**Kick-off: six-rotor crop-spraying drone**

Farm-equipment dealers want a battery-powered six-rotor spraying drone to sell to contractors who treat small, steep or wet plots. One operator brings it in a pick-up, sprays, refills and moves on. Dealers do the repairs themselves. We plan for 2,000 a year.

**Flight**
- Carries 10 L of liquid (10 kg).
- Runs on the packs that contractors own: two six-cell 16 Ah packs in series, 44.4 V, each about 190 × 75 × 65 mm and 2 kg.
- Hovers for 8 minutes with a full tank, with a fifth of the charge left.
- Full thrust is at least twice the take-off weight.
- At most 15 kg without packs and liquid.

**Transport and set-up**
- Travels in a space of 1,200 × 1,100 × 700 mm high.
- In flight, the propeller tips stay within a 2.4 m circle.
- One person readies it in 3 minutes, without tools.

**Spraying**
- At least 2 L/min at 3 bar, through standard flat-fan tips to ISO 8169.
- No dripping once the pump stops.
- The tank takes a funnel with a 65 mm spout.
- Standing, the nozzles are at least 140 mm off the ground, out of the mud.

**Field life**
- Electronics sealed to IP65. Everything else bears spray chemicals and daily rinsing.
- Survives a 3 g landing with a full tank.
- Tank and pump come off together with hand tools, without cutting a wire or hose.

**Making it**
Our works covers machining, sheet metal, welding, plastics, casting, composites and finishing. Regular suppliers add forgings, extrusions, rubber, springs, textiles, electronics, motors and fluid fittings.

**Design reasoning**

**What ten litres asks of six rotors**

Liquid and packs weigh 14 kg. I budget 10.8 kg for the machine, but my count of the pieces, with wires and hoses, comes nearer 12.9 kg. So I size the rotors for 27 kg: 27 × 9.81 / 6 = 44 N each.

A 610 mm propeller sweeps 0.29 m². Lifting 44 N takes about 350 W in theory and 515 W at a real blade's efficiency. At about 3,870 rpm that is 1.27 N m. The bought 62 × 15 mm outrunner is rated at 1.4 N m and peaks at 3.1, so it drives the propeller directly. Its peak gives 44 × 3.1 / 1.27 = 107 N, or 2.4 times the weight.

Each motor then draws about 13 A, and the machine 80 A. Using 80 per cent of 16 Ah gives 9.6 minutes. A 457 mm propeller needs a third more power and lasts 7.2 minutes, which is too short. A 711 mm one needs about 100 mm more tube, and the stowed nozzles then pass the edge of the transport space.

**Two metres in the air, one metre in the truck**

The rotors stand on a 702 mm radius. Neighbouring tips clear by 702 − 610 = 92 mm. Removable arms would leave six loose pieces and six power plugs in the mud, so the arms fold.

Folding down fails at the side arms: nozzles hang about 300 mm below the pods there, and would swing into the tank. Each outer tube therefore folds sideways by 112 degrees and snaps into a nylon clip on the next hinge. The rotor axes then lie 442 mm from the centre. Nothing holds a rigid propeller still there, and on the road it would swing out to 747 mm or strike its neighbour. So the blades fold too, each on an 8 mm steel pin held at both ends, between hub and bridge. The folded rotor can still turn, and its blades then reach about 720 mm: the model still needs a holder for them.

**A hinge that must not rattle**

A latch pin with 0.1 mm of play, about 49 mm from the pivot, lets the rotor wander 0.8 mm, and the play grows with wear. Instead, the tube's socket swings into an open cradle and a sleeve screws over both. A 5 degree cone wedges them together. Its slope, 0.087, is below the friction of nylon on nylon, so it holds itself. The two-start thread has an 8 mm lead, so locking takes 18 mm or 2¼ turns. Another 3 mm of travel is left for wear. At full thrust this nylon joint bears 107 N × 373 mm = 40 N m: its stress is still to be worked out, and its loosening by creep and vibration tested.

Cradle, socket and sleeve are moulded in PA6-GF30. The sleeve is two equal open shells, so its thread needs no unscrewing core.

**Arms and body**

The inner arm is an eight-sided 6061-T6 extrusion, 40 × 44 mm with a 1.3 mm wall, thicker where it is tapped. At the outer clamp it bears 107 N × 538 mm = 58 N m, about 24 MPa over the section that the screw hole leaves. The flats stop it turning in its clamps.

The outer tube is carbon fibre, 30 mm with a 1 mm wall. At the socket's mouth it bears 107 N × 302 mm = 32 N m, or 51 MPa. It weighs 40 per cent less than an aluminium tube of that size. With a stiffness of 60 GPa lengthwise it bends 0.7 mm in hover; phenolic laminate would bend about 6 mm, which may disturb the flight control and so risks a crash. Wet carbon corrodes aluminium that it touches, so the tube's outermost ply is glass cloth, which insulates it from the pod. Its cut ends and holes are sealed with epoxy.

The body is two 2 mm plates of phenolic laminate, 52 mm apart, with die-cast clamp halves between them. One 4 mm plate would weigh about the same and have less than a hundredth of the bending stiffness. The plates are routed. An ASA skirt and canopy, moulded, close the body.

**A sealed pod in the propeller's wind**

Each speed controller lies under its motor, so the three phase leads are only 17 mm long. A gap pad carries its heat into a finned die-cast cover. A 1 mm silicone gasket in a 0.8 mm gap, an O-ring on the tube and a seal round the phase leads close its joints; the shaft has only the bearings' seals, and the wires a slit foam plug.

The shaft runs in two 6900 bearings. Spacers between both the outer and the inner rings keep the press and the end screw from loading the balls. The bell sits under the shaft's head, so lift doesn't depend on the press fit.

**Tank below, packs on top**

The tank hangs between the legs, near the rotors' centre, so the balance shifts little as it empties. The packs lie in a walled bay on it, under a strap. The tank is rotomoulded in HDPE, which makes the hollow, the bay and the necks in one piece.

The legs are 20 × 1 mm aluminium tube, leaning out 19.5 degrees. A 3 g landing puts 199 N on each foot, 132 mm outside the socket's mouth: 26 N m, or 97 MPa against a yield of about 240. Landing on one skid doubles that to 194, still below. An I-shaped brace ties each leg to both plates.

**Spray in the downwash**

A crossbar under the tank would have to be 1.7 m long to reach as far, and would need hinges of its own. So two forked booms hang under the side pods and fold with them. Each carries two nozzles, 147 mm either side of its tube. Four size 015 tips give about 2.4 L/min at 3 bar; the bought diaphragm pump delivers 5 L/min. A spring-loaded diaphragm shuts each nozzle below about 0.7 bar. Nozzle bodies, caps and tips are acetal, and their seals FKM.

**Wires and hoses**

A heavy-copper board in the body feeds six plugged arm harnesses. Each runs inside the arm, round the hinge and through the tube. The run needs its full 558 mm between the foam plugs that hold it in arm and tube, or it pulls taut when folded. Hoses are 12 mm at the pump, 8 mm along the side arms and 6 mm to the nozzles, with push-in elbows and tees.

**Building and mending**

The lower plate takes the skirt, clamp saddles, leg sockets and board; then come the gear, arms and upper plate. Hinges and tubes follow, and each pod is closed before the next. Tank, booms, avionics, canopy and propellers go on last.

To remove the tank, the dealer opens the strap and takes out the packs, slits the tape on the pump's power plug, parts two plugs and two hoses, opens a cable tie, props up the tank, and undoes four M5 screws from below. Ribs keep the nuts from turning. The airframe then lifts off.

**Check against the brief**

- 10 L: the tank's sections enclose roughly 12 L; to be tested by filling.
- Packs: they fit; the bay's floor is 204 × 164 mm for 190 × 150. A lead supplied with the machine joins them in series and plugs into the battery socket; the dealer orders it with plugs to suit the contractor's packs.
- Hover, 8 minutes: 9.6 calculated; to be tested.
- Thrust, twice the weight: 2.4 calculated; to be tested.
- Mass, 15 kg: met at an estimated 12.9, or 13.1 with the series lead, though 2 kg over my own budget, which costs flight time.
- Transport space: missed until the blades have a holder; with them held, it is met at about 1,070 × 970 × 611 mm, nozzles and antenna included.
- Flight circle, 2.4 m: met, at 2,014 mm.
- Set-up in 3 minutes: no tools needed; time to be tested.
- Flow, 2 L/min: 2.4 from the tips' rating; to be tested on the whole line.
- ISO 8169 tips: met; the cap seats their 15 mm flange in 15.2 mm.
- Dripping: to be tested.
- Funnel, 65 mm: met, with a 76 mm opening.
- Nozzle height, 140 mm: met, at 164 mm. The pump hangs lower, at 58 mm, and a lead beside it at about 50, so these will meet stubble first and still need a guard.
- Chemicals: to be tested.
- IP65: missed until the body is sealed, then to be tested. The skirt has no seal against the lower plate, and the battery socket no stated IP rating: before release they need a gasket and a sealed socket. The pump's XT60 plug has no seal of its own, so it is wrapped in self-fusing silicone tape once it is mated.
- 3 g landing: the legs hold by calculation; sockets, tees and tank tabs need a drop test.
- Tank removal: met, by four screws, two plugs and two hoses, with none cut.
- Dealers' repairs: hinges, pods and blades unscrew; a glued tube is changed with its socket.
- 2,000 a year: 12,000 pods and hinges to cast and mould; our capacity is still to be worked out.

Other weak spots: the nylon blade roots need a fatigue test at full speed, since a lost blade risks a crash. The motors' supply has no fuse, since a blown one would drop the machine; the battery plug is the only isolator. A chafed arm harness could start a fire, and protection against that is missed: before release each arm's feed needs its own fuse, which stops only that rotor. The fuse must carry 52 A for seconds, yet break the packs' short-circuit current at 50.4 V. Its type and its place on the distribution board are still to be worked out, and the model doesn't have it. Neighbours turn opposite ways, so the machine then stays level without spinning only if the opposite rotor idles too; landing on four, at 27 × 9.81 / 4 = 66 N each, has to be tested.

design.py (build123d, millimetres) builds the pieces and their assembly, and ends with product, the parts list, where each made piece names the folder of its shop programs. Its other words: bodies: what moves as one, the first standing still; joins: how the copies of a body hold; joints: a tree, each at 0 in the pose drawn; stops: copies that meet at the end of a range; followers: pushed along until they touch; order: each copy with the way it comes from, and how far; show: about six seconds of the product at work; limbs: a latch, tab or flap that bends as part of its piece; carries: the load of its use; yearly: how many are made in a year; spec: the ratings, loads, sizes and flows of such a product; drives: what moves each axis; tools: tool points with their payload; balances: it walks, flies, swims or balances; harnesses: wires and cables with their ends, holds and runs, cut to length; tolerances: datums, sizes and fits that matter, by piece. Part 1 of 4:

FILE: design.py
"""Folding six-rotor crop sprayer with a 10 L tank, standing folded on its skids. +x is the nose, +y its left."""

from collections import namedtuple
from functools import cache
from math import ceil, cos, radians, sin, tan

from build123d import *


DRAFT, THREAD_PLAY = 1.5, 0.2
M3_CLEAR, M4_CLEAR, M5_CLEAR = 3.4, 4.5, 5.5
CORD, CORD_FITTED = 1.5, 1.2  # O-rings

# Centre body
ARMS = range(6)
FIRST_ARM, ARM_STEP, ARM_Z = 30, 60, 486
BODY_QUARTER = [(173, 49), (132, 119), (57, 144), (28, 174)]
SHELL_WALL, PLATE_T, PLATE_INSET = 2, 2, 4.2
CLAMP_W, CLAMP_H, CLAMP_T, CLAMP_GAP, CLAMP_SCREW_Y = 56, 26, 6, 0.3, 24
CLAMP_RADII = (105, 164)
LOWER_Z, UPPER_Z = ARM_Z - CLAMP_H - PLATE_T, ARM_Z + CLAMP_H
SKIRT_Z, RIM_Z = LOWER_Z - SHELL_WALL, UPPER_Z + PLATE_T
SKIRT_HOLE_D, COLLAR_R, COLLAR_D = 50, 173.6, 55
GASKET_W, GASKET_T, GASKET_FITTED = 4.5, 3, 2
BAY_R, WINDOW_R, WINDOW = 90, 122, (40, 56)  # openings of the upper plate
GROMMET_ANGLES, GROMMET_R, GROMMET_HOLE, GROMMET_BORE = (120, 240, 300), 84, 22, 16
BOARD_T, BOARD_POST, BOARD_HOLES = 1.6, 8, [(x, y) for x in (-29, 29) for y in (-50, 50)]
BOARD_Z = LOWER_Z + PLATE_T + BOARD_POST
BOARD_QUARTER = [(66, 34), (36, 60)]
BATTERY_PAD_R, MOTOR_SOCKET_R, SIGNAL_SOCKET_R = 26, 42, 54
BATTERY_PITCH, BATTERY_HOLE, LEAD_X, LEAD_PITCH = 14, 5.2, -20, 7.2  # soldered leads of the two boards
VOLTS, HOVER_AMPS, PEAK_AMPS = 44.4, 13, 52  # twelve cells; what each motor draws with a full tank, and for seconds
DECK_POST, DECK_ARMS, DECK_SLOT_X = 12, (0, 2, 3, 5), 72
DECK_Z = RIM_Z + DECK_POST
PAD, UNIT_Y = (46, 30, 2), 47
UNIT_Z = DECK_Z + PLATE_T + PAD[2]
CONTROLLER, POWER_MODULE, RECEIVER = (72, 48, 22), (54, 34, 14), (52, 38, 14)

# Canopy: a low deck, a shoulder on it and a spine on that, each arched along x
ARCH_R, CANOPY_FALL, DECK_CROWN, SHOULDER_CROWN, CROWN_HALF = 420, 17, 557, 564, 70
SHOULDER_HALF, SHOULDER_AT_Z, SHOULDER_LEAN = [(205, 68), (4, 140), (-30, 112), (-205, 74)], 540, 35
SPINE_ROWS = [(-180, 47, 537), (-90, 59, 565), (0, 63, 575), (90, 59, 565), (180, 47, 537)]  # x, half width, height
SPINE_VALLEY, SPINE_FLANK = 3, (34, 26)
CANOPY_POSTS, CANOPY_SEAT = (18, 10, 18, 18, 10, 18), 2.5

# Camera and antenna
CAMERA_Z, CAMERA_SCREW_Y, CAMERA_SCREW_X, LAMP_Y = 494, 14, 22, 35
BRACKET_T, BRACKET_W, BRACKET_DROP, BRACKET_RISE, BRACKET_REACH, BRACKET_HOLE, CAMERA_CABLE_HOLE = 2, 40, 18, 10, 30, 13, 9
MAST_ARM, MAST_R, MAST_D, MAST_WALL, MAST_Z, MAST_L, FOOT_WALL = 4, 230, 7, 1, 26, 82, 3
ANTENNA_D, ANTENNA_H, ANTENNA_LEAD_Y, ANTENNA_BOOT, SEAT_R, SEAT_T = 66, 15, 25, 5, 18, 2

# Inner arm and hinge; the hinge's sizes are measured from its pivot
ARM_W, ARM_H, ARM_CHAMFER, ARM_WALL, ARM_FROM, ARM_TO = 40, 44, 10, 1.3, 98, 296
ARM_LAND, ARM_LAND_HALF = 4.5, 2.6  # the wall is thicker where it is tapped
HINGE_R, PIVOT_Y, FOLD, PIVOT_HOLE, KNUCKLE_HALF = 329, -29, 112, 5.1, 19.5
CRADLE_FROM, CRADLE_WALL, CRADLE_RIDGE, CRADLE_SCREW_X = -79, 3, 0.3, (-71, -40)
TROUGH_FROM, TROUGH_R, THREAD_D, THREAD_PITCH, THREAD_FROM, THREAD_TO, CRADLE_TO = -10.5, 20.3, 48, 4, 10, 40, 57
THREAD_LEAD, THREAD_DEPTH = 2 * THREAD_PITCH, 1.1  # two starts, so that both shells of a sleeve are alike
CONE_FROM, CONE_TO, CONE_R, CONE_ANGLE = 44, 56, 22.6, 5  # the sleeve wedges socket and cradle together on this self-locking cone
TAKE_UP = 3  # the travel that a locked sleeve has left for scatter and wear
SOCKET_FROM, SOCKET_TO, SOCKET_R, SOCKET_BORE, WASHER_T = -2, 71, 20, 30.2, 1
TUBE_D, TUBE_WALL, TUBE_FROM, TUBE_L, PASSAGE_R = 30, 1, 15, 310, 14
TUBE_PIN_X, TUBE_PIN_D, TUBE_PIN_L = 34, 3, 6  # clocks the tube in its socket
SLEEVE_L, SLEEVE_R, SLEEVE_END, SLEEVE_LUG, SLEEVE_LUG_H, SLEEVE_SEAT = 58, 27, 4, 33, 6.5, 4.5
SLEEVE_SCREWS, SLEEVE_RIDGES = [(9, 29.4), (37, 29.4)], range(5, 18, THREAD_PITCH)
SLEEVE_LOCKED = SOCKET_TO + TAKE_UP + SLEEVE_END - SLEEVE_L
SLEEVE_POSES = [(184, 150), (170, 10), (198, 40), (78, 120), (22, 60), (24, 70)]  # along the tube, turned
CLIP_AT, CLIP_BOSS, CLIP_EYE, CLIP_T = (-6, 30), 11, 4.5, 10
CLIP_ANGLE = ARM_STEP - FOLD + 90
PLUG_T, PLUG_BORE, ARM_PLUG_R, TUBE_PLUG_X = 6, 9, 112, -78

# Motor pod; its sizes are measured from where the rotor's axis meets the tube's
LINK_L, POD_R, POD_WALL, POD_GAP, POD_DECK, POD_CEILING = 373, 36, 2, 0.4, 9, 7
NECK_END, NECK_R, NECK_HALF, FLANGE_T, EAR_T = -92, 17, 23, 3.4, 7
NECK_BAND_R, NECK_BAND_L = 18, 14
TUBE_SEAL_X, PEG_X, PEG_D = -82.5, -58, 4  # the peg enters the tube and sets the rotor upright
NOSE_R, NOSE_HALF, LENS_HALF, LENS_H = 48, 20, 13, 8
POD_FLOOR, POD_BOTTOM, FIN_TIP, FIN_PITCH, FIN_FROM = -10, -12, -19, 4.6, -71
POD_CLAMP_SCREWS = [(x, y) for x in (-87, -78) for y in (-19.3, 19.3)]
POD_COVER_SCREWS = [(20, -24), (20, 24)]
ESC_Z, ESC_R, ESC_SCREWS, PHASE_X, PHASE_PITCH = -7.5, 31.5, [(-8, -26), (-8, 26)], 24, 6
THERMAL_PAD, THERMAL_PAD_X = (24, 36, 2), 7  # the transistors squeeze the pad by a quarter
SHAFT_D, BEARING_D, BEARING_W, BEARING_RING, BEARING_Z = 10, 22, 6, 13.8, (7, 24.5)  # bearing 6900, sealed, with C3 play for its tight seat
TOWER_D, TOWER_TOP, TOWER_LIP_D, STATOR_D, STATOR_Z, STATOR_H, COIL_END = 28, 32, 19, 62, 15, 15, 3
BELL_D, YOKE_BORE, YOKE_Z, BELL_Z, BELL_TOP = 70, 67, 10, 35, 41
SHAFT_HEAD_D, BELL_BOSS_R, BELL_FOOT = 13, 8.5, BEARING_Z[1] + BEARING_W  # the bell lies between the shaft's head and the upper bearing
SHAFT_FOOT, SHAFT_WASHER_T = BEARING_Z[0] + 0.5, 1.6  # the shaft ends inside the lower bearing, so that its screw clamps the inner rings
PRESS, LIGHT_PRESS = 0.03, 0.02  # the light fit is for bearings and pins; shoulders back every fit

# Propeller; heights are measured from the hub's underside
HUB_SCREWS, HUB_T, HUB_PAD, HUB_POST_X = [(x, y) for x in (-7, 7) for y in (-9, 9)], 3, 6, 12.5
BELL_HOLES = HUB_SCREWS + [(0, -16), (0, 16)]  # two more, for another kind of hub
BLADE_PIVOT, ROOT_R, ROOT_T, PIN_D, PIN_L = 27.5, 10.5, 10, 8, 22
ROOT_BORE = PIN_D + 2  # takes a wrapped bush to ISO 3547
CORE_FLOOR, CORE_RAMP_FROM, CORE_RAMP_TO, CORE_RAMP = 1, 16, 30, 4  # the root's pockets run out on a ramp
# The wave washer stands 0.9 high when free, and is drawn flat
SHIM_T, WAVE_GAP = 0.5, 0.7  # under each root lie a wave washer, a steel shim and a PTFE washer
BLADE_WASHER, ROOT_Z = (18, PIN_D + 0.2, SHIM_T), HUB_PAD + WAVE_GAP + 2 * SHIM_T
BRIDGE_Z, BRIDGE_T = ROOT_Z + ROOT_T + SHIM_T, 5.5
BLADE_ROWS = [(3, 8, 8, 0, 5), (14, 12, 13, 6, 5), (27, 15, 26, 13, 4.8), (44, 17, 33, 16, 4.6), (80, 19, 33, 14, 4.2), (130, 19, 28, 12, 3.6),
              (185, 17, 21, 9, 3), (228, 14.5, 16, 7, 2.5), (255, 12, 13, 6, 2.1), (268, 10, 11, 5, 1.9), (274.5, 7, 8, 4, 1.7),
              (277.5, 3, 4, 4, 1.4)]  # x, leading edge, trailing edge, pitch angle, thickness
BLADE_EDGE, BLADE_CAMBER, BLADE_TOE, BLADE_SWING = 1, 0.038, 2.5, 198
ROTOR_POSES = (141, 141, 141, 141, 141, 129)
ROTOR_HANDS = (-1, 1, -1, 1, -1, 1)  # 1 turns anticlockwise from above

# Landing gear; stations are measured up the leg from the skid's axis
GEAR_D, GEAR_WALL, SKID_Y, SKID_L, FOAM_D, FOAM_L = 20, 1, 262, 496, 38, 164
LEG_X, LEG_LEAN, LEG_L, LEG_GRIP = 66, 19.5, 440, 55
LEG_TOP = (LOWER_Z - FOAM_D / 2) / cos(radians(LEG_LEAN))
LEG_END = GEAR_D / 2 + LEG_L - LEG_TOP
LEG_FLANGE_T, LEG_FLANGE_SCREWS = 5, [(x, y) for x in (-16, 16) for y in (-13, 13)]
BRACE_L, BRACE_FLANGE, BRACE_WEB, BRACE_SCREWS = 35, 4, 2, [(-11, -6.5), (11, 6.5)]  # ties each leg to both plates
RING_R, RING_H, EAR_Y, EAR_HALF, SLIT, LEG_EAR_Z = 13, 16, 16, 5.5, 1.5, (-64, -47, -30)
TEE_HALF, TEE_BRANCH, TEE_EAR, TEE_SCREWS = 15, 38, 5, [(-14.5, 18), (14.5, 18)]
TAB_STATION, RAIL_STATION, HOLDER_STATION, HOLDER_Y = 194, 220, 330, -24
BATTERY_SOCKET, CONTACT_D, CONTACT_PITCH = (34, 16, 34), 10, 16  # QS10 housing

# Tank: height, half length, half width and distance of the corner faces
TANK_ROWS = [(122, 135, 76, 138), (160, 192, 171, 199), (190, 192, 171, 199), (276, 142, 128, 142)]
TANK_CORNER, TANK_WALL, TANK_ROUND, TANK_RIM = 32, 2.5, 10, 5
PANEL_SECTION = [(115, 145), (181, 147), (205, 161), (205, 191), (168, 247), (115, 270)]  # a raised panel stiffens each corner face
PANEL_SPAN, PANEL_FLANK, PANEL_DEPTH, PANEL_ROUND = (-6, 50), 40, 7.5, 12
TANK_FLOOR, TANK_TOP, TANK_BAY, LEDGE_Z, TAB_Y, TAB_T = TANK_ROWS[0][0], TANK_ROWS[-1][0], 258, 193, 157, 5
TANK_EAR_T, TANK_EAR_HOLE, TANK_WASHER = 16, 7, (18, M5_CLEAR, 2)  # the tank rests on the washers of four bolts that pass through it
BAY_FROM, BAY_TO, BAY_HALF = -108, 96, 82  # walled all round, for two 6S 16 Ah packs
FILLER = Pos(230, 0, 272) * Rot(0, 15, 0)
CAP_D, NECK_D, NECK_H, FILLER_BORE, SEAL_T, SEAL_FITTED, SEAL_SEAT = 112, 91, 22, 76, 2, 1.6, 0.8
CAP_WALL, CAP_BOSS, CAP_ARM_T, CAP_ARM_W, CAP_PIN, VENT_STEM = 3, 2.5, 3, 12, (72, 10), 6
CAP_LIFT, CAP_ARM_PLAY, NECK_FORK, NECK_RING_T, NECK_EAR = 12, 0.3, 13, 3, 5
NECK_SEAT_D, NECK_BEAD = 95, 0.8  # the cap's ring snaps over the bead
CAP_TOP = NECK_H + GASKET_FITTED + CAP_WALL
OUTLET_X, OUTLET_D, OUTLET_H, OUTLET_BORE, OUTLET_TAP = 74, 37, 18, 24, 16
PUMP_X, PUMP_Z, PUMP_BACK, PUMP_PORT, PUMP_PLATE_T = -62, 84, -62, (22, 44), 4
PUMP_FEET, PUMP_PLATE_HOLES = [(x, y) for x in (-38, 4) for y in (-32, 32)], [(x, y) for x in (-48, 4) for y in (-46, 46)]
PIPE_Y = 58
METER_AT, MAIN_TEE_AT = (70, PIPE_Y, PUMP_Z), (56, -PIPE_Y, PUMP_Z)
INSERT_D, INSERT_L, INSERT_PITCH, INSERT_HOLE, INSERT_DEEP = 6.5, 8, 0.75, 5.8, 8.5  # self-tapping insert M4
TOP_INSERTS = [(x, s * y, TANK_TOP) for x, y in ((68, 108), (-68, 108), (124, 42)) for s in (-1, 1)]
STRAP_X, STRAP_W, STRAP_T, STRAP_TOP, BUCKLE_Y = 14, 25, 1.5, 284, -52

# Spray boom; the fork's sizes are measured from the end of the drop tube, the nozzle's from its top
BOOM_ARMS, BOOM_X, BOOM_SCREW_Y, MOUNT_W, MOUNT_T = (1, 4), -8, 15, 24, 5.3
DROP_W, DROP_WALL, DROP_ROUND, DROP_L, SPIGOT_L = 20, 1.5, 4, 162, 20
TEE_PAD, COLLET_TAP, COLLET_L = 4, 10, 7.5
NOZZLE_X, NOZZLE_Z, NOZZLE_SPIGOT, NOZZLE_SPIGOT_L, NOZZLE_SCREW_Z = 147, -42, 14, 24, -16
VALVE_Z, VALVE_D, VALVE_FACE, DIAPHRAGM_T, VALVE_SPRING = -42, 19, 22, 1, (8, 0.8, 13.5)  # outside, wire, fitted length
PLUNGER_D, PLUNGER_T, PLUNGER_EDGE, PLUNGER_STEM, PLUNGER_DIMPLE, VALVE_LIFT = 10, 1.5, 0.3, 6, 0.6, 1
VALVE_SPRING_SEAT = DIAPHRAGM_T + PLUNGER_T + VALVE_SPRING[2]
KEY_W, KEY_R, KEY_L = 4, 8, 7  # aims the nozzle in its fork
NOZZLE_D, NOZZLE_END, TIP_SEAL_T, TIP_SEAL, TIP_SEAL_BORE = 18, -80, 3, 2.65, 11  # the seal as cut and as fitted
TIP_FLANGE_D, TIP_FLANGE, TIP_D, TIP_FLATS = 15, 2, 12, 8  # tip and strainer to ISO 8169
LUG_D, LUG_R, LUG_Z, BAYONET_TURN, DETENT, RAMP = 3.4, 11, 5.5, 36, 0.15, 0.65  # the nozzle cap's bayonet

# Buttress threads of the caps: the neck's diameter, the ridge's height and foot, where it begins, the width of the cap's groove, the play a side
CapThread = namedtuple("CapThread", "d height foot pitch start turns groove play")
FILLER_THREAD = CapThread(NECK_D, 2.5, 3.2, 6, 7, 1.25, 4, 0.85)
OUTLET_THREAD = CapThread(OUTLET_D, 2, 2.7, 5, -12, 1.5, 3.4, 0.65)
VALVE_THREAD = CapThread(VALVE_D, 1, 1.8, 3, -9, 2, 2, 0.2)


# ---------------------------------------------------------------- features that many pieces use

def polar(r, angle):
    return r * cos(radians(angle)), r * sin(radians(angle))


def both_sides(half):
    """An outline from its left half, which runs from nose to tail."""
    return half + [(x, -y) for x, y in reversed(half)]


def four_quarters(quarter):
    return both_sides(quarter + [(-x, y) for x, y in reversed(quarter)])


def inset(points, by):
    """An anticlockwise outline with every side moved inward."""
    moved = []
    for before, here, after in zip(points[-1:] + points, points, points[1:] + points[:1]):
        a, b = (Vector(here) - Vector(before)).normalized(), (Vector(after) - Vector(here)).normalized()
        step = Vector(0, 0, 1).cross(a + b) * (by / (1 + a.dot(b)))
        moved.append((here[0] + step.X, here[1] + step.Y))
    return moved


def outline(points, radius=0, plane=Plane.XY):
    turning = sum(a[0] * b[1] - a[1] * b[0] for a, b in zip(points, points[1:] + points[:1]))
    with BuildSketch(plane) as sketch:
        Polygon(*(points if turning > 0 else points[::-1]), align=None)
        if radius:
            fillet(sketch.vertices(), radius)
    return sketch.sketch


def corners(x0, x1, y0, y1):
    return [(x0, y0), (x1, y0), (x1, y1), (x0, y1)]


def turned(profile, axis=Axis.Z):
    """A body of revolution from (radius, place along the axis)."""
    section = outline(profile, plane=Plane.XZ if axis == Axis.Z else Plane.ZX)
    with BuildPart() as body:
        revolve(section, axis)
    return body.part


def ring(outside, bore, z0, z1):
    return turned(corners(bore / 2, outside / 2, z0, z1))


def prism(points, plane, start, end, radius=0):
    section = outline(points, radius, plane.offset(start))
    with BuildPart() as body:
        extrude(section, end - start, dir=plane.z_dir)
    return body.part


def lofted(*sections):
    with BuildPart() as body:
        loft(sections, ruled=True)
    return body.part


def drafted(points, *levels, radius=0, plane=Plane.XY, angle=DRAFT):
    """A prism that has its full size on the plane and leans in on both sides of it."""
    lean = [abs(level) * tan(radians(angle)) for level in levels]
    return lofted(*(outline(inset(points, by), radius and radius - by, plane.offset(level)) for level, by in zip(levels, lean)))


def block(x0, x1, y0, y1, z0, z1):
    return Solid.make_box(x1 - x0, y1 - y0, z1 - z0, Plane((x0, y0, z0)))


def rod(at, along, d, length, end_d=None):
    plane = Plane(at, z_dir=along)
    return Solid.make_cylinder(d / 2, length, plane) if end_d is None else Solid.make_cone(d / 2, end_d / 2, length, plane)


def cut(*tools):
    for tool in tools:
        add(tool, mode=Mode.SUBTRACT)


def keep(room):
    add(room, mode=Mode.INTERSECT)


def wound(section, lead, turns):
    """A section of (radius, z) wound about z from +x, a piece for each turn."""
    radius, start = section[0]
    face, parts = outline([(r, z - start) for r, z in section], plane=Plane.XZ), []
    for n in range(ceil(turns)):
        with BuildPart() as turn:
            sweep(face, Edge.make_helix(lead, min(1, turns - n) * lead, radius), is_frenet=True)
        parts.append(Pos(0, 0, start + n * lead) * turn.part)
    return parts


def neck_ridge(form):
    root, crest, z = form.d / 2 - 0.3, form.d / 2 + form.height, form.start
    return wound([(root, z), (crest, z), (crest, z + form.foot / 2), (root, z + form.foot)], form.pitch, form.turns)


def thread_relief(form):
    """Diameter and width of the groove that a cap's thread runs out in, short of the seal's seat."""
    return form.d + 2 * (form.height + form.play), form.groove + 0.8 * form.pitch


def cap_bore(d, rim, floor):
    return rod((0, 0, rim), UP, d + 0.028 * (floor - rim), floor - rim, d)


def cap_grooves(form, rim, floor):
    d, relief = thread_relief(form)  # cut on the lathe in place of an unscrewing core
    z = form.start - form.pitch * ceil((form.start + form.groove - rim) / form.pitch)
    turns = ceil((floor - SEAL_SEAT - relief - z) / form.pitch * 8) / 8
    return [*wound(corners(form.d / 2, d / 2 - 0.1, z, z + form.groove), form.pitch, turns), rod((0, 0, floor - SEAL_SEAT), DOWN, d, relief)]


def arm_section(grow=0):
    return inset(four_quarters([(ARM_W / 2, ARM_H / 2 - ARM_CHAMFER), (ARM_W / 2 - ARM_CHAMFER, ARM_H / 2)]), -grow)


UP, DOWN, AHEAD, BACK, LEFT, RIGHT = (0, 0, 1), (0, 0, -1), (1, 0, 0), (-1, 0, 0), (0, 1, 0), (0, -1, 0)
OVER, FACE_AHEAD, FACE_BACK, FACE_LEFT, FACE_RIGHT = Rot(180, 0, 0), Rot(0, 90, 0), Rot(0, -90, 0), Rot(-90, 0, 0), Rot(90, 0, 0)
BODY = four_quarters(BODY_QUARTER)


# ---------------------------------------------------------------- where the assemblies stand

def spot(frame, x=0, y=0, z=0):
    return [round(v, 3) for v in (frame * Pos(x, y, z)).position]


def way(frame, along=UP):
    return [round(v, 6) for v in (frame * Pos(*along)).position - frame.position]


def arm(k):
    return Rot(0, 0, FIRST_ARM + ARM_STEP * k) * Pos(0, 0, ARM_Z)


def hinge(k):
    return arm(k) * Pos(HINGE_R, 0, 0)


def link(k):
    return hinge(k) * Pos(0, PIVOT_Y, 0) * Rot(0, 0, -FOLD) * Pos(0, -PIVOT_Y, 0)


def clip(k):
    return hinge(k) * Pos(*CLIP_AT) * Rot(0, 0, CLIP_ANGLE)


def sleeve(k):
    return link(k) * Pos(SLEEVE_POSES[k][0], 0, 0) * Rot(SLEEVE_POSES[k][1], 0, 0)


def pod(k):
    return link(k) * Pos(LINK_L, 0, 0)


def rotor(k):
    return pod(k) * Rot(0, 0, ROTOR_POSES[k])


def hub(k):
    return rotor(k) * Pos(0, 0, BELL_TOP)


def blade(k, side):
    return hub(k) * Pos(side * BLADE_PIVOT, 0, ROOT_Z + ROOT_T / 2) * Rot(0, 0, 90 + side * BLADE_TOE)


def boom(k):
    return pod(k) * Pos(BOOM_X, 0, FIN_TIP)


def fork(k):
    return boom(k) * Pos(0, 0, -MOUNT_T - DROP_L)


SIDES = [Rot(0, 0, turn) * Pos(0, SKID_Y, FOAM_D / 2) * Rot(LEG_LEAN, 0, 0) for turn in (0, 180)]
LEGS = [side * Pos(x, 0, 0) for side in SIDES for x in (LEG_X, -LEG_X)]  # left front, left rear, right rear, right front
LEVEL = Rot(-LEG_LEAN, 0, 0)
LEG_FLANGES = [leg * Pos(0, 0, LEG_TOP) * LEVEL for leg in LEGS]
BRACES = [flange * Pos(0, 0, ARM_Z - LOWER_Z) * Rot(0, 0, 90) for flange in LEG_FLANGES]
TEES = [leg * FACE_RIGHT for leg in LEGS] + [leg * Pos(0, 0, RAIL_STATION) * FACE_RIGHT * Rot(0, 0, 90 - 180 * (n % 2)) for n, leg in enumerate(LEGS)]
TABS = [leg * Pos(0, 0, TAB_STATION) for leg in LEGS]
HOLDERS = [leg * Pos(0, 0, HOLDER_STATION) for leg in LEGS[1:3]]
CLAMPS = [arm(k) * Pos(r, 0, 0) for k in ARMS for r in CLAMP_RADII]
CLAMP_SCREWS = [clamp * Pos(0, s * CLAMP_SCREW_Y, 0) for clamp in CLAMPS for s in (-1, 1)]
GROMMETS = [Pos(*polar(GROMMET_R, angle), LOWER_Z) for angle in GROMMET_ANGLES]
NOSE = Pos(BODY_QUARTER[0][0], 0, RIM_Z) * Rot(0, DRAFT, 0) * Pos(0, 0, CAMERA_Z - RIM_Z)
MAST = arm(MAST_ARM) * Pos(MAST_R, 0, 0)
ANTENNA = MAST * Pos(0, 0, MAST_Z + MAST_L + SEAT_T)
NOZZLES = [fork(k) * Pos(s * NOZZLE_X, 0, NOZZLE_Z) for k in BOOM_ARMS for s in (1, -1)]
VALVES = [nozzle * Pos(0, -VALVE_FACE, VALVE_Z) * FACE_RIGHT for nozzle in NOZZLES]
BOOM_TEES = [fork(k) * Pos(0, DROP_W / 2 + TEE_PAD + 8, -10) for k in BOOM_ARMS]
OUTLET = Pos(OUTLET_X, 0, TANK_FLOOR - OUTLET_H) * OVER
PUMP = Pos(PUMP_X, 0, PUMP_Z)
TANK_EARS = [Pos(x, y, LEDGE_Z) for x in (-LEG_X, LEG_X) for y in (-TAB_Y, TAB_Y)]
FLOOR_INSERTS = [Pos(x, y, TANK_FLOOR) * OVER for x, y in [(PUMP_X + u, v) for u, v in PUMP_PLATE_HOLES]
                 + [(METER_AT[0], METER_AT[1] - 24), (MAIN_TEE_AT[0] + 16, MAIN_TEE_AT[1])]]
INSERTS = FLOOR_INSERTS + [Pos(*at) for at in TOP_INSERTS]
CLIP_REACH = (clip(0).inverse() * link(1)).position.X


# ---------------------------------------------------------------- centre body

def canopy_arch(crown):
    """A roof that arches along x and falls off to both sides."""
    reach = 190
    edge = ARCH_R - (reach - CROWN_HALF) * tan(radians(CANOPY_FALL))
    wheel = turned([(0, -reach), (edge, -reach), (ARCH_R, -CROWN_HALF), (ARCH_R, CROWN_HALF), (edge, reach), (0, reach)])
    return Pos(0, 0, crown - ARCH_R) * FACE_LEFT * wheel


@cache
def canopy_form(wall=0):
    """The canopy's outside, or with a wall the room under it."""
    rim, sink = RIM_Z + GASKET_FITTED, 1.1 * wall
    shoulder = [outline(inset(both_sides(SHOULDER_HALF), (z - SHOULDER_AT_Z) * tan(radians(SHOULDER_LEAN)) + 1.2 * wall), plane=Plane.XY.offset(z))
                for z in (rim - 4, SHOULDER_CROWN + 2)]
    spine = []
    for x, half, top in SPINE_ROWS:
        y, z = half - wall / 3, top - sink
        flank = [(y + SPINE_FLANK[0], rim - 20), (y + SPINE_FLANK[0], z - SPINE_FLANK[1]), (y, z)]
        spine.append(outline(flank + [(0, z - SPINE_VALLEY)] + [(-u, v) for u, v in reversed(flank)], plane=Plane.YZ.offset(x)))
    tail_notch = [outline([(x + 1.3 * wall, 0), (x - 30, 72), (x - 30, -72)], plane=Plane.XY.offset(z))
                  for x, z in ((-176, 519), (-153, 539), (-151, 560))]
    with BuildPart() as form:
        loft(spine)
        add(canopy_arch(SHOULDER_CROWN - sink) & lofted(*shoulder))
        add(canopy_arch(DECK_CROWN - sink))
        keep(drafted(inset(BODY, wall), -wall, 70, radius=6 - wall, plane=Plane.XY.offset(rim), angle=2))
        cut(lofted(*tail_notch))
    return form.part


def make_canopy():
    with BuildPart() as canopy:
        add(canopy_form())
        cut(canopy_form(SHELL_WALL))
        for k in ARMS:
            x, y, _ = spot(arm(k), CLAMP_RADII[1])
            post = RIM_Z + CANOPY_POSTS[k]
            add(rod((x, y, post), UP, 9.5, CANOPY_SEAT, 10))
            add(rod((x, y, post + CANOPY_SEAT), UP, 10, 6) & canopy_form(SHELL_WALL / 2))
            cut(rod((x, y, post + CANOPY_SEAT), UP, 6.4, 8, 7.4), rod((x, y, post), UP, M3_CLEAR, 8))
    return canopy.part


def make_canopy_gasket():
    with BuildPart() as gasket:
        extrude(outline(BODY, 6), GASKET_T)
        extrude(outline(inset(BODY, GASKET_W), 2), GASKET_T, mode=Mode.SUBTRACT)
    return gasket.part


def skirt_form(wall=0):
    return drafted(inset(BODY, wall), SKIRT_Z + wall - RIM_Z, 0, radius=6 - wall, plane=Plane.XY.offset(RIM_Z))


SKIRT_HOLES = ([(spot(arm(k), COLLAR_R + 1), way(arm(k), BACK), SKIRT_HOLE_D, 6) for k in ARMS]
               + [(spot(NOSE, 1, y), way(NOSE, BACK), d, 5)
                  for y, d in ((-CAMERA_SCREW_Y, M3_CLEAR), (0, CAMERA_CABLE_HOLE), (CAMERA_SCREW_Y, M3_CLEAR))])


def make_skirt(drilled=True):
    ledge, tab_from = 7, CLAMP_RADII[1] - 7
    with BuildPart() as skirt:
        add(skirt_form())
        cut(skirt_form(SHELL_WALL))
        with BuildSketch(Plane.XY.offset(SKIRT_Z)):  # the floor is a ledge, with a tab under each outer clamp
            Polygon(*inset(BODY, ledge), align=None)
            RegularPolygon(tab_from, 6, major_radius=False, mode=Mode.INTERSECT)
        extrude(amount=SHELL_WALL, mode=Mode.SUBTRACT)
        cut([rod(spot(arm(k), CLAMP_RADII[1], s * CLAMP_SCREW_Y, SKIRT_Z - ARM_Z), UP, M3_CLEAR, SHELL_WALL) for k in ARMS for s in (-1, 0, 1)])
        if drilled:
            cut([rod(*hole) for hole in SKIRT_HOLES])
    return skirt.part


def make_lower_plate():
    with BuildPart() as plate:
        extrude(outline(inset(BODY, PLATE_INSET), 4), PLATE_T)
        with Locations(*[tuple(spot(at)[:2]) for at in CLAMP_SCREWS + CLAMPS], *BOARD_HOLES,
                       *[tuple(spot(flange, *at)[:2]) for flange in LEG_FLANGES for at in LEG_FLANGE_SCREWS]):
            Hole(M3_CLEAR / 2)
        with Locations(*[polar(GROMMET_R, angle) for angle in GROMMET_ANGLES]):
            Hole(GROMMET_HOLE / 2)
    return plate.part


def make_upper_plate():
    with BuildPart() as plate:
        extrude(outline(inset(BODY, SHELL_WALL + 0.5), 4), PLATE_T)
        extrude(outline([polar(BAY_R, 15 + 30 * n) for n in range(12)], 10), PLATE_T, mode=Mode.SUBTRACT)
        with BuildSketch():  # windows at nose and tail
            with PolarLocations(WINDOW_R, 2):
                RectangleRounded(*WINDOW, 10)
        extrude(amount=PLATE_T, mode=Mode.SUBTRACT)
        with Locations(*[tuple(spot(at)[:2]) for at in CLAMP_SCREWS + CLAMPS],
                       *[tuple(spot(brace, *at)[:2]) for brace in BRACES for at in BRACE_SCREWS]):
            Hole(M3_CLEAR / 2)
    return plate.part


def make_avionics_deck():
    with BuildPart() as deck:
        extrude(outline(four_quarters([(98, 59), (40, 68)]), 6), PLATE_T)
        with BuildSketch():
            with Locations((-DECK_SLOT_X, 0), (DECK_SLOT_X, 0)):
                RectangleRounded(26, 70, 8)
        extrude(amount=PLATE_T, mode=Mode.SUBTRACT)
        with Locations(*[tuple(spot(arm(k), CLAMP_RADII[0])[:2]) for k in DECK_ARMS]):
            Hole(M3_CLEAR / 2)
    return deck.part


CLAMP_SECTION = [(CLAMP_W / 2, CLAMP_GAP), (CLAMP_W / 2, CLAMP_H), (-CLAMP_W / 2, CLAMP_H), (-CLAMP_W / 2, CLAMP_GAP),
                 (-ARM_W / 2, CLAMP_GAP), *reversed(arm_section()[:4]), (ARM_W / 2, CLAMP_GAP)]


def clamp_casting():
    crown = drafted(corners(-7, 7, ARM_H / 2 + 0.1, CLAMP_H - 0.1), -CLAMP_T + 1, 0, CLAMP_T - 1, radius=1, plane=Plane.YZ, angle=2)  # makes up for the post's hole
    return prism(CLAMP_SECTION, Plane.YZ, -CLAMP_T / 2, CLAMP_T / 2, 0.8) + crown


def make_clamp_saddle():
    with BuildPart() as saddle:
        add(clamp_casting())
        with Locations((0, -CLAMP_SCREW_Y), (0, CLAMP_SCREW_Y)):
            Hole(3 / 2)  # M3 from both ends
        Hole(M3_CLEAR / 2)  # for the screw that locates the arm
    return saddle.part


def make_clamp_cap():
    with BuildPart() as cap:
        add(clamp_casting())
        with Locations((0, -CLAMP_SCREW_Y), (0, CLAMP_SCREW_Y)):
            Hole(M3_CLEAR / 2)
        Hole(3 / 2)  # M3 for a post
    return cap.part


COLLAR_STRETCH = 0.4


def make_arm_collar():
    r, neck, length = COLLAR_D / 2, SKIRT_HOLE_D / 2, 10
    grooves = [point for x in (3.4, 6.4) for point in ((r, x - 0.7), (r - 0.6, x), (r, x + 0.7))]
    with BuildPart() as collar:
        add(turned([(0, -3), (neck, -3), (neck, 0), (r, 0), *grooves, (r, length - 1), (r - 1, length), (0, length)], Axis.X))
        extrude(outline(arm_section(-COLLAR_STRETCH), plane=Plane.YZ), length, both=True, mode=Mode.SUBTRACT)
    return collar.part


def make_distribution_board():
    with BuildPart() as board:
        extrude(outline(four_quarters(BOARD_QUARTER)), BOARD_T)
        with Locations(*BOARD_HOLES):
            Hole(3.2 / 2)
        with PolarLocations(BATTERY_PAD_R, 1, GROMMET_ANGLES[1]):
            with GridLocations(0, BATTERY_PITCH, 1, 2):
                Hole(BATTERY_HOLE / 2)
    return board.part


def make_damping_pad():
    with BuildPart() as pad:
        with BuildSketch():
            RectangleRounded(PAD[0], PAD[1], 3)
        extrude(amount=PAD[2])
    return pad.part


# Sockets of the bought units: end of the case (1 is the front), y, z, pins of a JST GH
CONTROLLER_SOCKETS = {"motors": (-1, 0, 8, 10), "power": (1, 15, 8, 4), "antenna": (1, 0, 8, 6), "radio": (1, -15, 8, 5)}
MODULE_SOCKETS = {"power": (1, 0, 8, 4)}
RECEIVER_SOCKETS = {"radio": (1, 0, 8, 5), "camera": (1, -11, 8, 4)}


def cased_unit(size, sockets):
    length, width, height = size
    with BuildPart() as unit:
        with BuildSketch():
            RectangleRounded(length, width, 3)
        extrude(amount=height)
        chamfer(unit.edges().group_by(Axis.Z)[-1], 1)
        for end, y, z, pins in sockets.values():
            with Locations((end * length / 2, y, z)):
                Box(6.4, 1.25 * pins + 1.6, 4.6, mode=Mode.SUBTRACT)
    return unit.part


def make_flight_controller():
    return cased_unit(CONTROLLER, CONTROLLER_SOCKETS)


def make_power_module():
    return cased_unit(POWER_MODULE, MODULE_SOCKETS)


def make_receiver():
    return cased_unit(RECEIVER, RECEIVER_SOCKETS)


def make_camera_bracket():
    t, drop = BRACKET_T, BRACKET_DROP
    with BuildPart() as bracket:
        with BuildSketch(Plane.XZ) as angle:
            Polygon((0, BRACKET_RISE), (0, -drop), (BRACKET_REACH, -drop), (BRACKET_REACH, t - drop), (t, t - drop), (t, BRACKET_RISE), align=None)
            fillet(angle.vertices().sort_by_distance((t, t - drop))[0], t)
            fillet(angle.vertices().sort_by_distance((0, -drop))[0], 2 * t)
        extrude(amount=BRACKET_W / 2, both=True)
        cut(rod((0, 0, 0), AHEAD, BRACKET_HOLE, t))
        for y in (-CAMERA_SCREW_Y, CAMERA_SCREW_Y):
            cut(rod((0, y, 0), AHEAD, M3_CLEAR, t), rod((CAMERA_SCREW_X, y, -drop), UP, M3_CLEAR, t))
    return bracket.part


CAMERA_BACK, CAMERA_FRONT, LAMP_D, LAMP_DEEP = 7, 35, 18, 3


def make_camera():
    half = BRACKET_DROP - BRACKET_T
    with BuildPart() as camera:
        with BuildSketch(Plane.YZ.offset(CAMERA_BACK)):
            SlotCenterToCenter(2 * LAMP_Y, 26)
        extrude(amount=CAMERA_FRONT - CAMERA_BACK)
        fillet(camera.edges().group_by(Axis.X)[-1], 1.5)
        cut([rod((CAMERA_BACK, y, z), AHEAD, 8, CAMERA_FRONT) for y in (-24, 24) for z in (-14.5, 14.5)])
        add(prism(four_quarters([(23, half - 6), (18, half)]), Plane.YZ, CAMERA_BACK, CAMERA_FRONT + 1, 1.5))
        add(rod((CAMERA_FRONT, 0, -2), AHEAD, 16, 6, 15))
        cut(rod((CAMERA_FRONT + 6, 0, -2), BACK, 12, 2, 7))
        for s in (-1, 1):
            cut(rod((CAMERA_FRONT, s * LAMP_Y, 0), BACK, LAMP_D, LAMP_DEEP), rod((CAMERA_SCREW_X, s * CAMERA_SCREW_Y, -half), UP, 3, 7))
    return camera.part


def make_camera_lamp():
    with BuildPart() as lamp:
        add(turned([(0, 0), (LAMP_D / 2, 0), (LAMP_D / 2, LAMP_DEEP), (8, LAMP_DEEP), (3.5, 1), (2, 2.2), (0, 2.5)]))
    return lamp.part


def make_mast_foot(drilled=True):
    half, boss_top = 7, MAST_Z + 12
    with BuildPart() as foot:
        extrude(outline(arm_section(FOOT_WALL), 3, Plane.YZ), half, both=True)
        add(rod((0, 0, ARM_H / 2), UP, 13.5, boss_top - ARM_H / 2, 12))
        extrude(outline(arm_section(), plane=Plane.YZ), half, both=True, mode=Mode.SUBTRACT)
        split(bisect_by=Plane.XY.offset(-7))
        cut(rod((0, 0, MAST_Z), UP, MAST_D + 0.2, boss_top))
        if drilled:
            cut(rod((0, -ARM_W, 0), LEFT, M3_CLEAR, 2 * ARM_W))
    return foot.part


def plain_tube(d, wall, length):
    with BuildPart() as tube:
        with BuildSketch():
            Circle(d / 2)
            Circle(d / 2 - wall, mode=Mode.SUBTRACT)
        extrude(amount=length)
    return tube.part


def make_mast():
    return plain_tube(MAST_D, MAST_WALL, MAST_L)


def make_antenna_seat():
    r = MAST_D / 2 + 0.1
    with BuildPart() as seat:
        add(turned([(0, 0), (r, 0), (r, -8), (r + 2, -8), (r + 2.3, -1), (r + 3.3, 0), (SEAT_R, 0), (SEAT_R, SEAT_T), (0, SEAT_T)]))
    return seat.part


def make_antenna():
    with BuildPart() as antenna:
        Cylinder(ANTENNA_D / 2, ANTENNA_H, align=(Align.CENTER, Align.CENTER, Align.MIN))
        fillet(antenna.edges().group_by(Axis.Z)[-1], 8)
        fillet(antenna.edges().group_by(Axis.Z)[0], 4)
        cut(ring(47, 45, ANTENNA_H - 0.8, ANTENNA_H), ring(ANTENNA_D + 1, ANTENNA_D - 0.8, 5.2, 5.8))
        add(rod((0, ANTENNA_LEAD_Y, 0), DOWN, 7, ANTENNA_BOOT, 5.5))
    return antenna.part


# ---------------------------------------------------------------- arm

CRADLE_SCREWS = [Pos(x, 0, 0) * turn * Pos(0, 0, half + CRADLE_WALL) for x in CRADLE_SCREW_X
                 for turn, half in ((FACE_LEFT, ARM_W / 2 + CRADLE_RIDGE), (Rot(), ARM_H / 2), (FACE_RIGHT, ARM_W / 2 + CRADLE_RIDGE))]
ARM_HOLES = ([(spot(Pos(HINGE_R, 0, 0) * at, z=-CRADLE_WALL), way(at, DOWN), 3, ARM_LAND + 1) for at in CRADLE_SCREWS]
             + [((MAST_R, s * ARM_W / 2, 0), (0, -s, 0), 3, ARM_LAND + 1) for s in (-1, 1)]
             + [((r, 0, -ARM_H / 2), UP, 3, ARM_LAND + 1) for r in CLAMP_RADII])
ARM_BORE = four_quarters([(ARM_W / 2 - ARM_LAND, ARM_LAND_HALF), (ARM_W / 2 - ARM_WALL, ARM_LAND_HALF + 1), *arm_section(-ARM_WALL)[:2],
                          (ARM_LAND_HALF + 1, ARM_H / 2 - ARM_WALL), (ARM_LAND_HALF, ARM_H / 2 - ARM_LAND)])
CRADLE_HOLES = [(spot(at, z=1), way(at, DOWN), M3_CLEAR, 7) for at in CRADLE_SCREWS]


def make_inner_arm():
    with BuildPart() as tube:
        extrude(outline(arm_section(), plane=Plane.YZ.offset(ARM_FROM)), ARM_TO - ARM_FROM)
        extrude(outline(ARM_BORE, plane=Plane.YZ), ARM_TO, mode=Mode.SUBTRACT)
        cut([rod(*hole) for hole in ARM_HOLES])
    return tube.part


def make_arm_plug():
    with BuildPart() as plug:
        extrude(outline(inset(ARM_BORE, -0.2)), PLUG_T)
        Hole(PLUG_BORE / 2)
    return plug.part


def make_tube_plug():
    return washer(TUBE_D - 2 * TUBE_WALL + 0.4, PLUG_BORE, PLUG_T)


def trough():
    """The room that the tube socket swings into."""
    cheek = TROUGH_R - 0.05
    throat = prism(four_quarters([(cheek, 12), (11, cheek)]), Plane.YZ, TROUGH_FROM, THREAD_FROM - 3)
    mouth = drafted(corners(TROUGH_FROM - 5, CRADLE_TO + 15, -TROUGH_R, TROUGH_R), 0, 60, plane=Plane.XZ, angle=-0.6)
    return rod((TROUGH_FROM, 0, 0), AHEAD, 2 * TROUGH_R, 80) + (mouth & block(TROUGH_FROM, TROUGH_FROM + 80, -70, 1, -30, 30)) + throat


def cradle_bore():
    end = ARM_TO - HINGE_R
    seat, cable_way = [(CRADLE_FROM, 1), (CRADLE_FROM + 1, 0.45), (end, 0)], [(end, -0.8), (TROUGH_FROM, -1.1)]
    seat, cable_way = (lofted(*[outline(arm_section(grow), plane=Plane.YZ.offset(x)) for x, grow in rows]) for rows in (seat, cable_way))
    return seat + cable_way


def on_cone(x):
    """The point of the lock's cone at x, as (radius, x)."""
    return CONE_R - (x - CONE_FROM) * tan(radians(CONE_ANGLE)), x


def lock_thread(x, turns, play=0):
    """Part of a turn of the sleeve's ridge, which passes the top at x; with play, the cradle's groove for it."""
    start = (1 - turns) / 2 if play else 0.75 - turns / 2
    z, wall, crest = x + (start - 0.75) * THREAD_LEAD, THREAD_D / 2 + 0.3, THREAD_D / 2 - THREAD_DEPTH - play
    foot, tip = 1.2 + play, 0.35 + 0.4 * play
    ridge, = wound([(wall, z - foot), (wall, z + foot), (crest, z + tip), (crest, z - tip)], THREAD_LEAD, turns)
    return Plane((0, 0, 0), x_dir=RIGHT, z_dir=AHEAD).location * Rot(0, 0, 360 * start) * ridge


def make_hinge_cradle(drilled=True):
    side, top = ARM_W / 2 + CRADLE_WALL, ARM_H / 2 + CRADLE_WALL
    shell = arm_section(CRADLE_WALL)
    shell = [(side + CRADLE_RIDGE - 0.05, 0), *shell[:4], (0.05 - side - CRADLE_RIDGE, 0), *shell[4:]]
    lug_r, rib_xs, rib_to, crest = 9, (-25.5, -18.5, -11.5), -36, THREAD_D / 2 - THREAD_PLAY
    with BuildPart() as cradle:
        extrude(outline(shell, plane=Plane.YZ.offset(CRADLE_FROM)), THREAD_FROM - CRADLE_FROM)
        add(turned([(0, THREAD_FROM), (crest - 1, THREAD_FROM), (crest, THREAD_FROM + 1), (crest, THREAD_TO - 1), (CONE_R, THREAD_TO + 1),
                    on_cone(CONE_FROM), on_cone(CONE_TO), (TROUGH_R - 1, CRADLE_TO), (0, CRADLE_TO)], Axis.X))
        cut(*[lock_thread(x, 0.8, THREAD_PLAY)
              for x in range(SLEEVE_LOCKED + SLEEVE_RIDGES[0] - THREAD_PITCH, THREAD_TO + THREAD_LEAD, THREAD_PITCH)])
        for x in rib_xs:
            add(drafted(corners(x - 1.6, x + 1.4, rib_to, -10), -top, 0, top, angle=1))
        with BuildSketch(Plane.XY.offset(TROUGH_R), Plane.XY.offset(-top)):
            Polygon((-12.5, -8), (-12.5, rib_to + 1), (0, PIVOT_Y - lug_r), (lug_r, PIVOT_Y), (THREAD_FROM, -8), align=None)
            with Locations((0, PIVOT_Y)):
                Circle(lug_r)
        extrude(amount=top - TROUGH_R)
        with BuildSketch():
            Polygon(*corners(CLIP_AT[0] - 2, CLIP_AT[0] + 2, side - 1, CLIP_AT[1]), align=None)
            with Locations(CLIP_AT):
                Circle(5)
        extrude(amount=CLIP_BOSS, both=True, taper=1)
        add([rod(spot(at), way(at, DOWN), 6.5, 1) for at in CRADLE_SCREWS])
        cut(trough(), cradle_bore(), block(THREAD_FROM, CRADLE_TO, -30, -7, -30, 30))
        with Locations((0, PIVOT_Y)):
            Hole((PIVOT_HOLE if drilled else PIVOT_HOLE - 0.5) / 2)
        cut([rod((*CLIP_AT, 0), along, M4_CLEAR - 0.3, CLIP_BOSS, M4_CLEAR) for along in (UP, DOWN)])
        if drilled:
            cut([rod(*hole) for hole in CRADLE_HOLES])
    return cradle.part


def socket_bore(bored=True):
    r, passage = SOCKET_BORE / 2, PASSAGE_R
    seat = [(passage, TUBE_FROM - 0.7), (r, TUBE_FROM), (r, SOCKET_TO - 0.6)] if bored else [(passage, TUBE_FROM), (r - 0.8, TUBE_FROM),
                                                                                             (r - 0.2, SOCKET_TO - 0.8)]
    return turned([(0, SOCKET_FROM), (16, SOCKET_FROM), (15.2, SOCKET_FROM + 3), (15, TUBE_FROM - 4), (passage + 0.1, TUBE_FROM - 2), *seat,
                   (r + 0.6, SOCKET_TO), (0, SOCKET_TO)], Axis.X)


TUBE_PIN_HOLE = ((TUBE_PIN_X, 0, -SOCKET_R), UP, TUBE_PIN_D - PRESS, 8)

def make_tube_socket(drilled=True):
    wall_r, hoops, lug, lug_r = 17.6, (16, 34, 52), KNUCKLE_HALF, 8
    profile = [(0, SOCKET_FROM), (SOCKET_R, SOCKET_FROM), (SOCKET_R, SOCKET_FROM + 2.5), (wall_r, SOCKET_FROM + 3)]
    for x in hoops:
        profile += [(wall_r, x - 1.6), (SOCKET_R, x - 1.1), (SOCKET_R, x + 1.1), (wall_r, x + 1.6)]
    profile += [(wall_r, SOCKET_TO - 4), (SOCKET_R, SOCKET_TO - 3.5), (SOCKET_R, SOCKET_TO - 1), (SOCKET_R - 1, SOCKET_TO), (0, SOCKET_TO)]
    with BuildPart() as socket:
        add(block(SOCKET_FROM, SOCKET_TO - 2, -1.3, 1.3, -SOCKET_R, SOCKET_R))
        for z in (-11, 11):
            add(block(SOCKET_FROM, SOCKET_TO - 2, -SOCKET_R, SOCKET_R, z - 1.2, z + 1.2))
        keep(rod((SOCKET_FROM, 0, 0), AHEAD, 2 * SOCKET_R - 0.2, SOCKET_TO))
        add(turned(profile, Axis.X))
        seat = turned([(0, hoops[-1] - 2), (wall_r, hoops[-1] - 2), (TROUGH_R, hoops[-1] - 1.5), (TROUGH_R, hoops[-1] + 1.5), (wall_r, hoops[-1] + 2),
                       (0, hoops[-1] + 2)], Axis.X)
        add(seat & block(0, SOCKET_TO, -30, 30, -SOCKET_R - 0.1, SOCKET_R + 0.1))  # this hoop beds in the cradle's trough
        sleeve_room = turned([(0, THREAD_FROM), (CONE_R, THREAD_FROM + 2), on_cone(CONE_FROM), on_cone(CONE_TO), (0, CRADLE_TO + 20)], Axis.X)
        for z in (-11, -5, 5, 11):  # the sleeve's cone bears on these ribs
            add(block(THREAD_FROM, SOCKET_TO, -THREAD_D / 2, 0, z - 1.5, z + 1.5) & sleeve_room)
        add(prism(corners(TUBE_PIN_X - 3.5, TUBE_PIN_X + 3.5, -7, 7), Plane.XY, -SOCKET_R, -12) & rod((0, 0, 0), AHEAD, 2 * SOCKET_R - 0.4, SOCKET_TO))
        with BuildPart(mode=Mode.PRIVATE) as knuckle:
            for z0, z1 in ((-lug, 3.8 - lug), (-6.7, -3.3), (3.3, 6.7), (lug - 3.8, lug)):
                add(drafted(corners(-20, 30, z0 - 0.2, z1 + 0.2), 0, 40, plane=Plane.XZ, angle=0.6))
            with BuildSketch():
                Polygon((SOCKET_FROM, 0), (-lug_r - 0.5, 0), (-lug_r, PIVOT_Y), (lug_r, PIVOT_Y), (14, -10), (14.5, 0), align=None)
                with Locations((0, PIVOT_Y)):
                    Circle(lug_r)
            extrude(amount=SOCKET_R, both=True, mode=Mode.INTERSECT)
            cut(rod((SOCKET_FROM, 0, 0), BACK, 32, 10, 34))
        add(knuckle.part)
        cut(socket_bore(drilled))
        if drilled:
            with Locations((0, PIVOT_Y)):
                Hole(PIVOT_HOLE / 2)
            cut(rod(*TUBE_PIN_HOLE))
    return socket.part


TUBE_HOLES = [((TUBE_D / 2, 0, TUBE_PIN_X - TUBE_FROM), BACK, TUBE_PIN_D, 3), ((-TUBE_D / 2, 0, LINK_L + PEG_X - TUBE_FROM), AHEAD, PEG_D + 0.1, 3)]


def make_outer_tube():
    with BuildPart() as tube:
        add(plain_tube(TUBE_D, TUBE_WALL, TUBE_L))
        cut([rod(*hole) for hole in TUBE_HOLES])
    return tube.part


def sleeve_bore():
    r, floor, guide = THREAD_D / 2, SLEEVE_L - SLEEVE_END, TUBE_D / 2 + 0.15
    cone = [(radius, x - SLEEVE_LOCKED) for radius, x in (on_cone(CONE_FROM + 1), on_cone(CONE_TO + 1))]
    start, end = cone[0][1], cone[1][1]
    relief = drafted(corners(start - 4, floor - 2, 0.2 - r, r - 0.2), 0, 8, angle=12)
    return relief + turned([(0, 0), (r + 1.5, 0), (r, 1), (r, start - 2), *cone, (CONE_R, end + 1), (CONE_R, floor - 1), (SOCKET_R - 1, floor),
                            (guide, floor + 0.4), (guide, SLEEVE_L), (0, SLEEVE_L)], Axis.X)


def make_sleeve_shell():
    r, lug_to = SLEEVE_R, 46
    rings = [point for x in range(10, 42, 6) for point in ((r, x - 1.5), (r - 0.3, x), (r, x + 1.5))]
    with BuildPart() as shell:
        add(turned([(0, 0), (r - 2, 0), (r, 0.8), *rings, (r, SLEEVE_L - 4), (r - 1, SLEEVE_L - 2), (r - 3, SLEEVE_L - 1), (TUBE_D / 2, SLEEVE_L),
                    (0, SLEEVE_L)], Axis.X))
        split(bisect_by=Plane.XY)
        add(drafted(corners(1.5, lug_to, -SLEEVE_LUG, SLEEVE_LUG), 0, SLEEVE_LUG_H, radius=3, angle=3))
        cut(sleeve_bore(), [drafted(corners(*ends, y - 2, y + 2), 0, 4, radius=1, angle=2) for ends in ((3.4, 6), (12, 34), (40, 43.6))
                            for y in (-28.4, 28.4)])
        add([lock_thread(x, 0.3) for x in SLEEVE_RIDGES])
        for x, y in SLEEVE_SCREWS:
            cut(rod((x, y, 0), UP, 2.5, SLEEVE_LUG_H), rod((x, y, SLEEVE_SEAT), UP, 4.6, 8, 5), rod((x, -y, 0), UP, 1.8, SLEEVE_LUG_H))
    return shell.part


CLIP_JAW, CLIP_MOUTH, CLIP_TIP, CLIP_ROOT = 3, 13, 15, 13  # each jaw gives 2 mm, at about 40 N, as the tube passes


def make_arm_clip(drilled=True):
    x, r, top = CLIP_REACH, TUBE_D / 2, CLIP_BOSS + CLIP_EYE
    heel = (CLIP_AT[1] - ARM_W / 2 - CRADLE_WALL - 0.1) / sin(radians(CLIP_ANGLE))
    half = [(x + CLIP_TIP, r + 1), (x + CLIP_TIP - 1.2, r + CLIP_JAW), (x + 8, CLIP_MOUTH + CLIP_JAW), (x + 1, r + CLIP_JAW), (x - 22, r + CLIP_JAW),
            (x - 30, top), (-heel, top), (-heel, CLIP_BOSS), (6, CLIP_BOSS)]
    with BuildPart() as fork_clip:
        with BuildSketch(Plane.XZ):
            Polygon(*both_sides([(x + 4, 0.1), (x + 4, CLIP_MOUTH), (x + 8.5, CLIP_MOUTH)] + half), align=None)
            with Locations((x, 0)):
                Circle(r, mode=Mode.SUBTRACT)
            with Locations(*[(x - CLIP_ROOT / 2, s * (r - 1.25)) for s in (-1, 1)]):  # a slot frees each jaw
                SlotCenterToCenter(CLIP_ROOT, 2.5, mode=Mode.SUBTRACT)
        extrude(amount=CLIP_T / 2, both=True)
        slope = tan(radians(CLIP_ANGLE))
        keep(prism([(-heel, 0), (100 - heel, -100 * slope), (100 - heel, 100 * slope)], Plane.XY, -30, 30))
        pockets = [corners(u, u + 9.5, v - 3.7, v + 3.7) for u in (8.5, 20, 31.5, 43) for v in (-9.4, 0, 9.4)]
        pockets += [[(x - 17.5, 5 * s), (x - 13.5, 10.8 * s), (x - 16, 13.1 * s), (x - 17.5, 13.1 * s)][::s] for s in (-1, 1)]
        cut([drafted(pocket, -3.8, 0, 3.8, plane=Plane.XZ.offset(s * CLIP_T / 2)) for pocket in pockets for s in (-1, 1)])
        if drilled:
            Hole(M4_CLEAR / 2)
    return fork_clip.part


# ---------------------------------------------------------------- motor pod and propeller

TUBE_STOP, POD_GASKET_W = TUBE_FROM + TUBE_L - LINK_L, 3.1
PHASE_SLOT, PHASE_HOLE, LEAD_SEAL_T = 9, 3.2, 3  # each hole of the seal grips one AWG14 lead of 3.6
NECK_PLAN = both_sides([(-18, 30), (-34, NECK_HALF), (NECK_END, NECK_HALF)])


def pod_tub(side, height, wall=0):
    """The round housing with its lamp nose, from the parting up (1) or down (-1); with a wall, the room in it."""
    lean = height * tan(radians(3))
    r, nose = POD_R - wall, NOSE_R - wall
    brow = [(nose - 0.2, 3 - wall / 2), (r - 1, height)] if side > 0 else [(nose - lean, height)]
    drum = turned([(0, 0), (r, 0), (r - lean, side * height), (0, side * height)])
    hood = turned([(0, 0), (nose, 0), *[(u, side * v) for u, v in brow], (0, side * height)])
    return drum + (hood & drafted(corners(5, 60, wall - NOSE_HALF, NOSE_HALF - wall), 0, side * height, angle=3))


def pod_room(side):
    height = POD_CEILING if side > 0 else -POD_FLOOR
    r = TUBE_D / 2
    groove = [(r, TUBE_SEAL_X - 1.1), (r + CORD_FITTED, TUBE_SEAL_X - 0.9), (r + CORD_FITTED, TUBE_SEAL_X + 0.9), (r, TUBE_SEAL_X + 1.1)]
    seat = turned([(0, NECK_END - 1), (r, NECK_END - 1), *groove, (r, TUBE_STOP), (PASSAGE_R, TUBE_STOP + 0.3), (PASSAGE_R, -42), (0, -39)], Axis.X)
    way_in = drafted(corners(TUBE_STOP + 1, -25, -9, 9), 0, side * height, angle=3)
    return pod_tub(side, height, POD_WALL) + seat + way_in


def pod_neck(side):
    band = [(NECK_BAND_R, 0), (NECK_BAND_R, 4.5), (NECK_R + 0.3, 5), (NECK_R + 0.3, 6), (NECK_BAND_R, 6.5), (NECK_BAND_R, NECK_BAND_L - 1), (NECK_R, NECK_BAND_L)]
    shell = turned([(0, NECK_END), *[(r, NECK_END + x) for r, x in band], (NECK_R, -28), (0, -28)], Axis.X) & drafted(NECK_PLAN, 0, side * 30)
    gate_pad = prism(corners(NECK_END, NECK_END + 1, 0.2 - NECK_HALF, NECK_HALF - 0.2), Plane.XY, *sorted((0, side * FLANGE_T)))
    return shell + [drafted(NECK_PLAN, 0, side * FLANGE_T), gate_pad]


def fin(x, side):
    return prism([(x - 1.1, 0), (x + 1.1, 0), (x + 0.6, side * 22), (x - 0.6, side * 22)], Plane.XZ, -POD_R, POD_R)


BLIND_TAP, BLIND_DRILL, ESC_TOP = 5.5, 7, ESC_Z + BOARD_T


def blind_thread(at):
    return rod(at, UP, 3, BLIND_TAP) + rod(at, UP, 2.5, BLIND_DRILL)


def make_pod_base(machined=True):
    stock = 0 if machined else 0.4
    seat_top = BEARING_Z[1] + BEARING_W
    with BuildPart() as base:
        add([fin(FIN_FROM + n * FIN_PITCH, 1) for n in range(8)])
        keep(prism([(-NECK_HALF + 0.3, 0), (NECK_HALF - 0.3, 0), (NECK_HALF - 0.6, 6), (12, 12), (-12, 12), (0.6 - NECK_HALF, 6)], Plane.YZ, NECK_END,
                   0))
        add(pod_neck(1))
        cut(rod((0, 0, POD_DECK), UP, BELL_D + 2, 12, BELL_D + 3))
        add(pod_tub(1, POD_DECK))
        cut(pod_room(1))
        add(rod((PEG_X, 0, TUBE_D / 2 + 0.5), DOWN, PEG_D + 0.05, 2.5, PEG_D - 0.15))
        add([rod((x, y, 0), UP, 7, POD_DECK - 1, 7.8) for x, y in POD_COVER_SCREWS])
        tower = TOWER_D / 2 + stock
        add(turned([(0, POD_CEILING), (16, POD_CEILING), (15.6, STATOR_Z), (tower + stock, STATOR_Z), (tower, TOWER_TOP - 0.6 - stock),
                    (tower - 0.6 - stock, TOWER_TOP), (0, TOWER_TOP)]))
        bore = (BEARING_D - LIGHT_PRESS) / 2 - stock
        cut(turned([(0, 0), (bore, 0), (bore, POD_CEILING), (bore - 1.5 * stock, seat_top), (TOWER_LIP_D / 2, seat_top),
                    (TOWER_LIP_D / 2 - 0.2, TOWER_TOP), (0, TOWER_TOP)]))
        with BuildSketch(Plane.XY.offset(POD_CEILING)):  # the three phase leads pass here
            with Locations((PHASE_X, 0)):
                SlotCenterToCenter(2 * PHASE_PITCH, PHASE_SLOT, rotation=90)
        extrude(amount=POD_DECK - POD_CEILING, mode=Mode.SUBTRACT)
        cut([rod((x, y, FLANGE_T), UP, 6, 12, 7) for x, y in POD_CLAMP_SCREWS])
        split(bisect_by=Plane.XY.offset(POD_GAP))
        add([rod((x, y, ESC_TOP), UP, 6, POD_CEILING - ESC_TOP, 7) for x, y in ESC_SCREWS])
        with Locations(*POD_CLAMP_SCREWS):
            Hole(M3_CLEAR / 2)
        if machined:
            with Locations(*POD_COVER_SCREWS):
                Hole(3 / 2)
            cut(*[blind_thread((x, y, ESC_TOP)) for x, y in ESC_SCREWS])
    return base.part
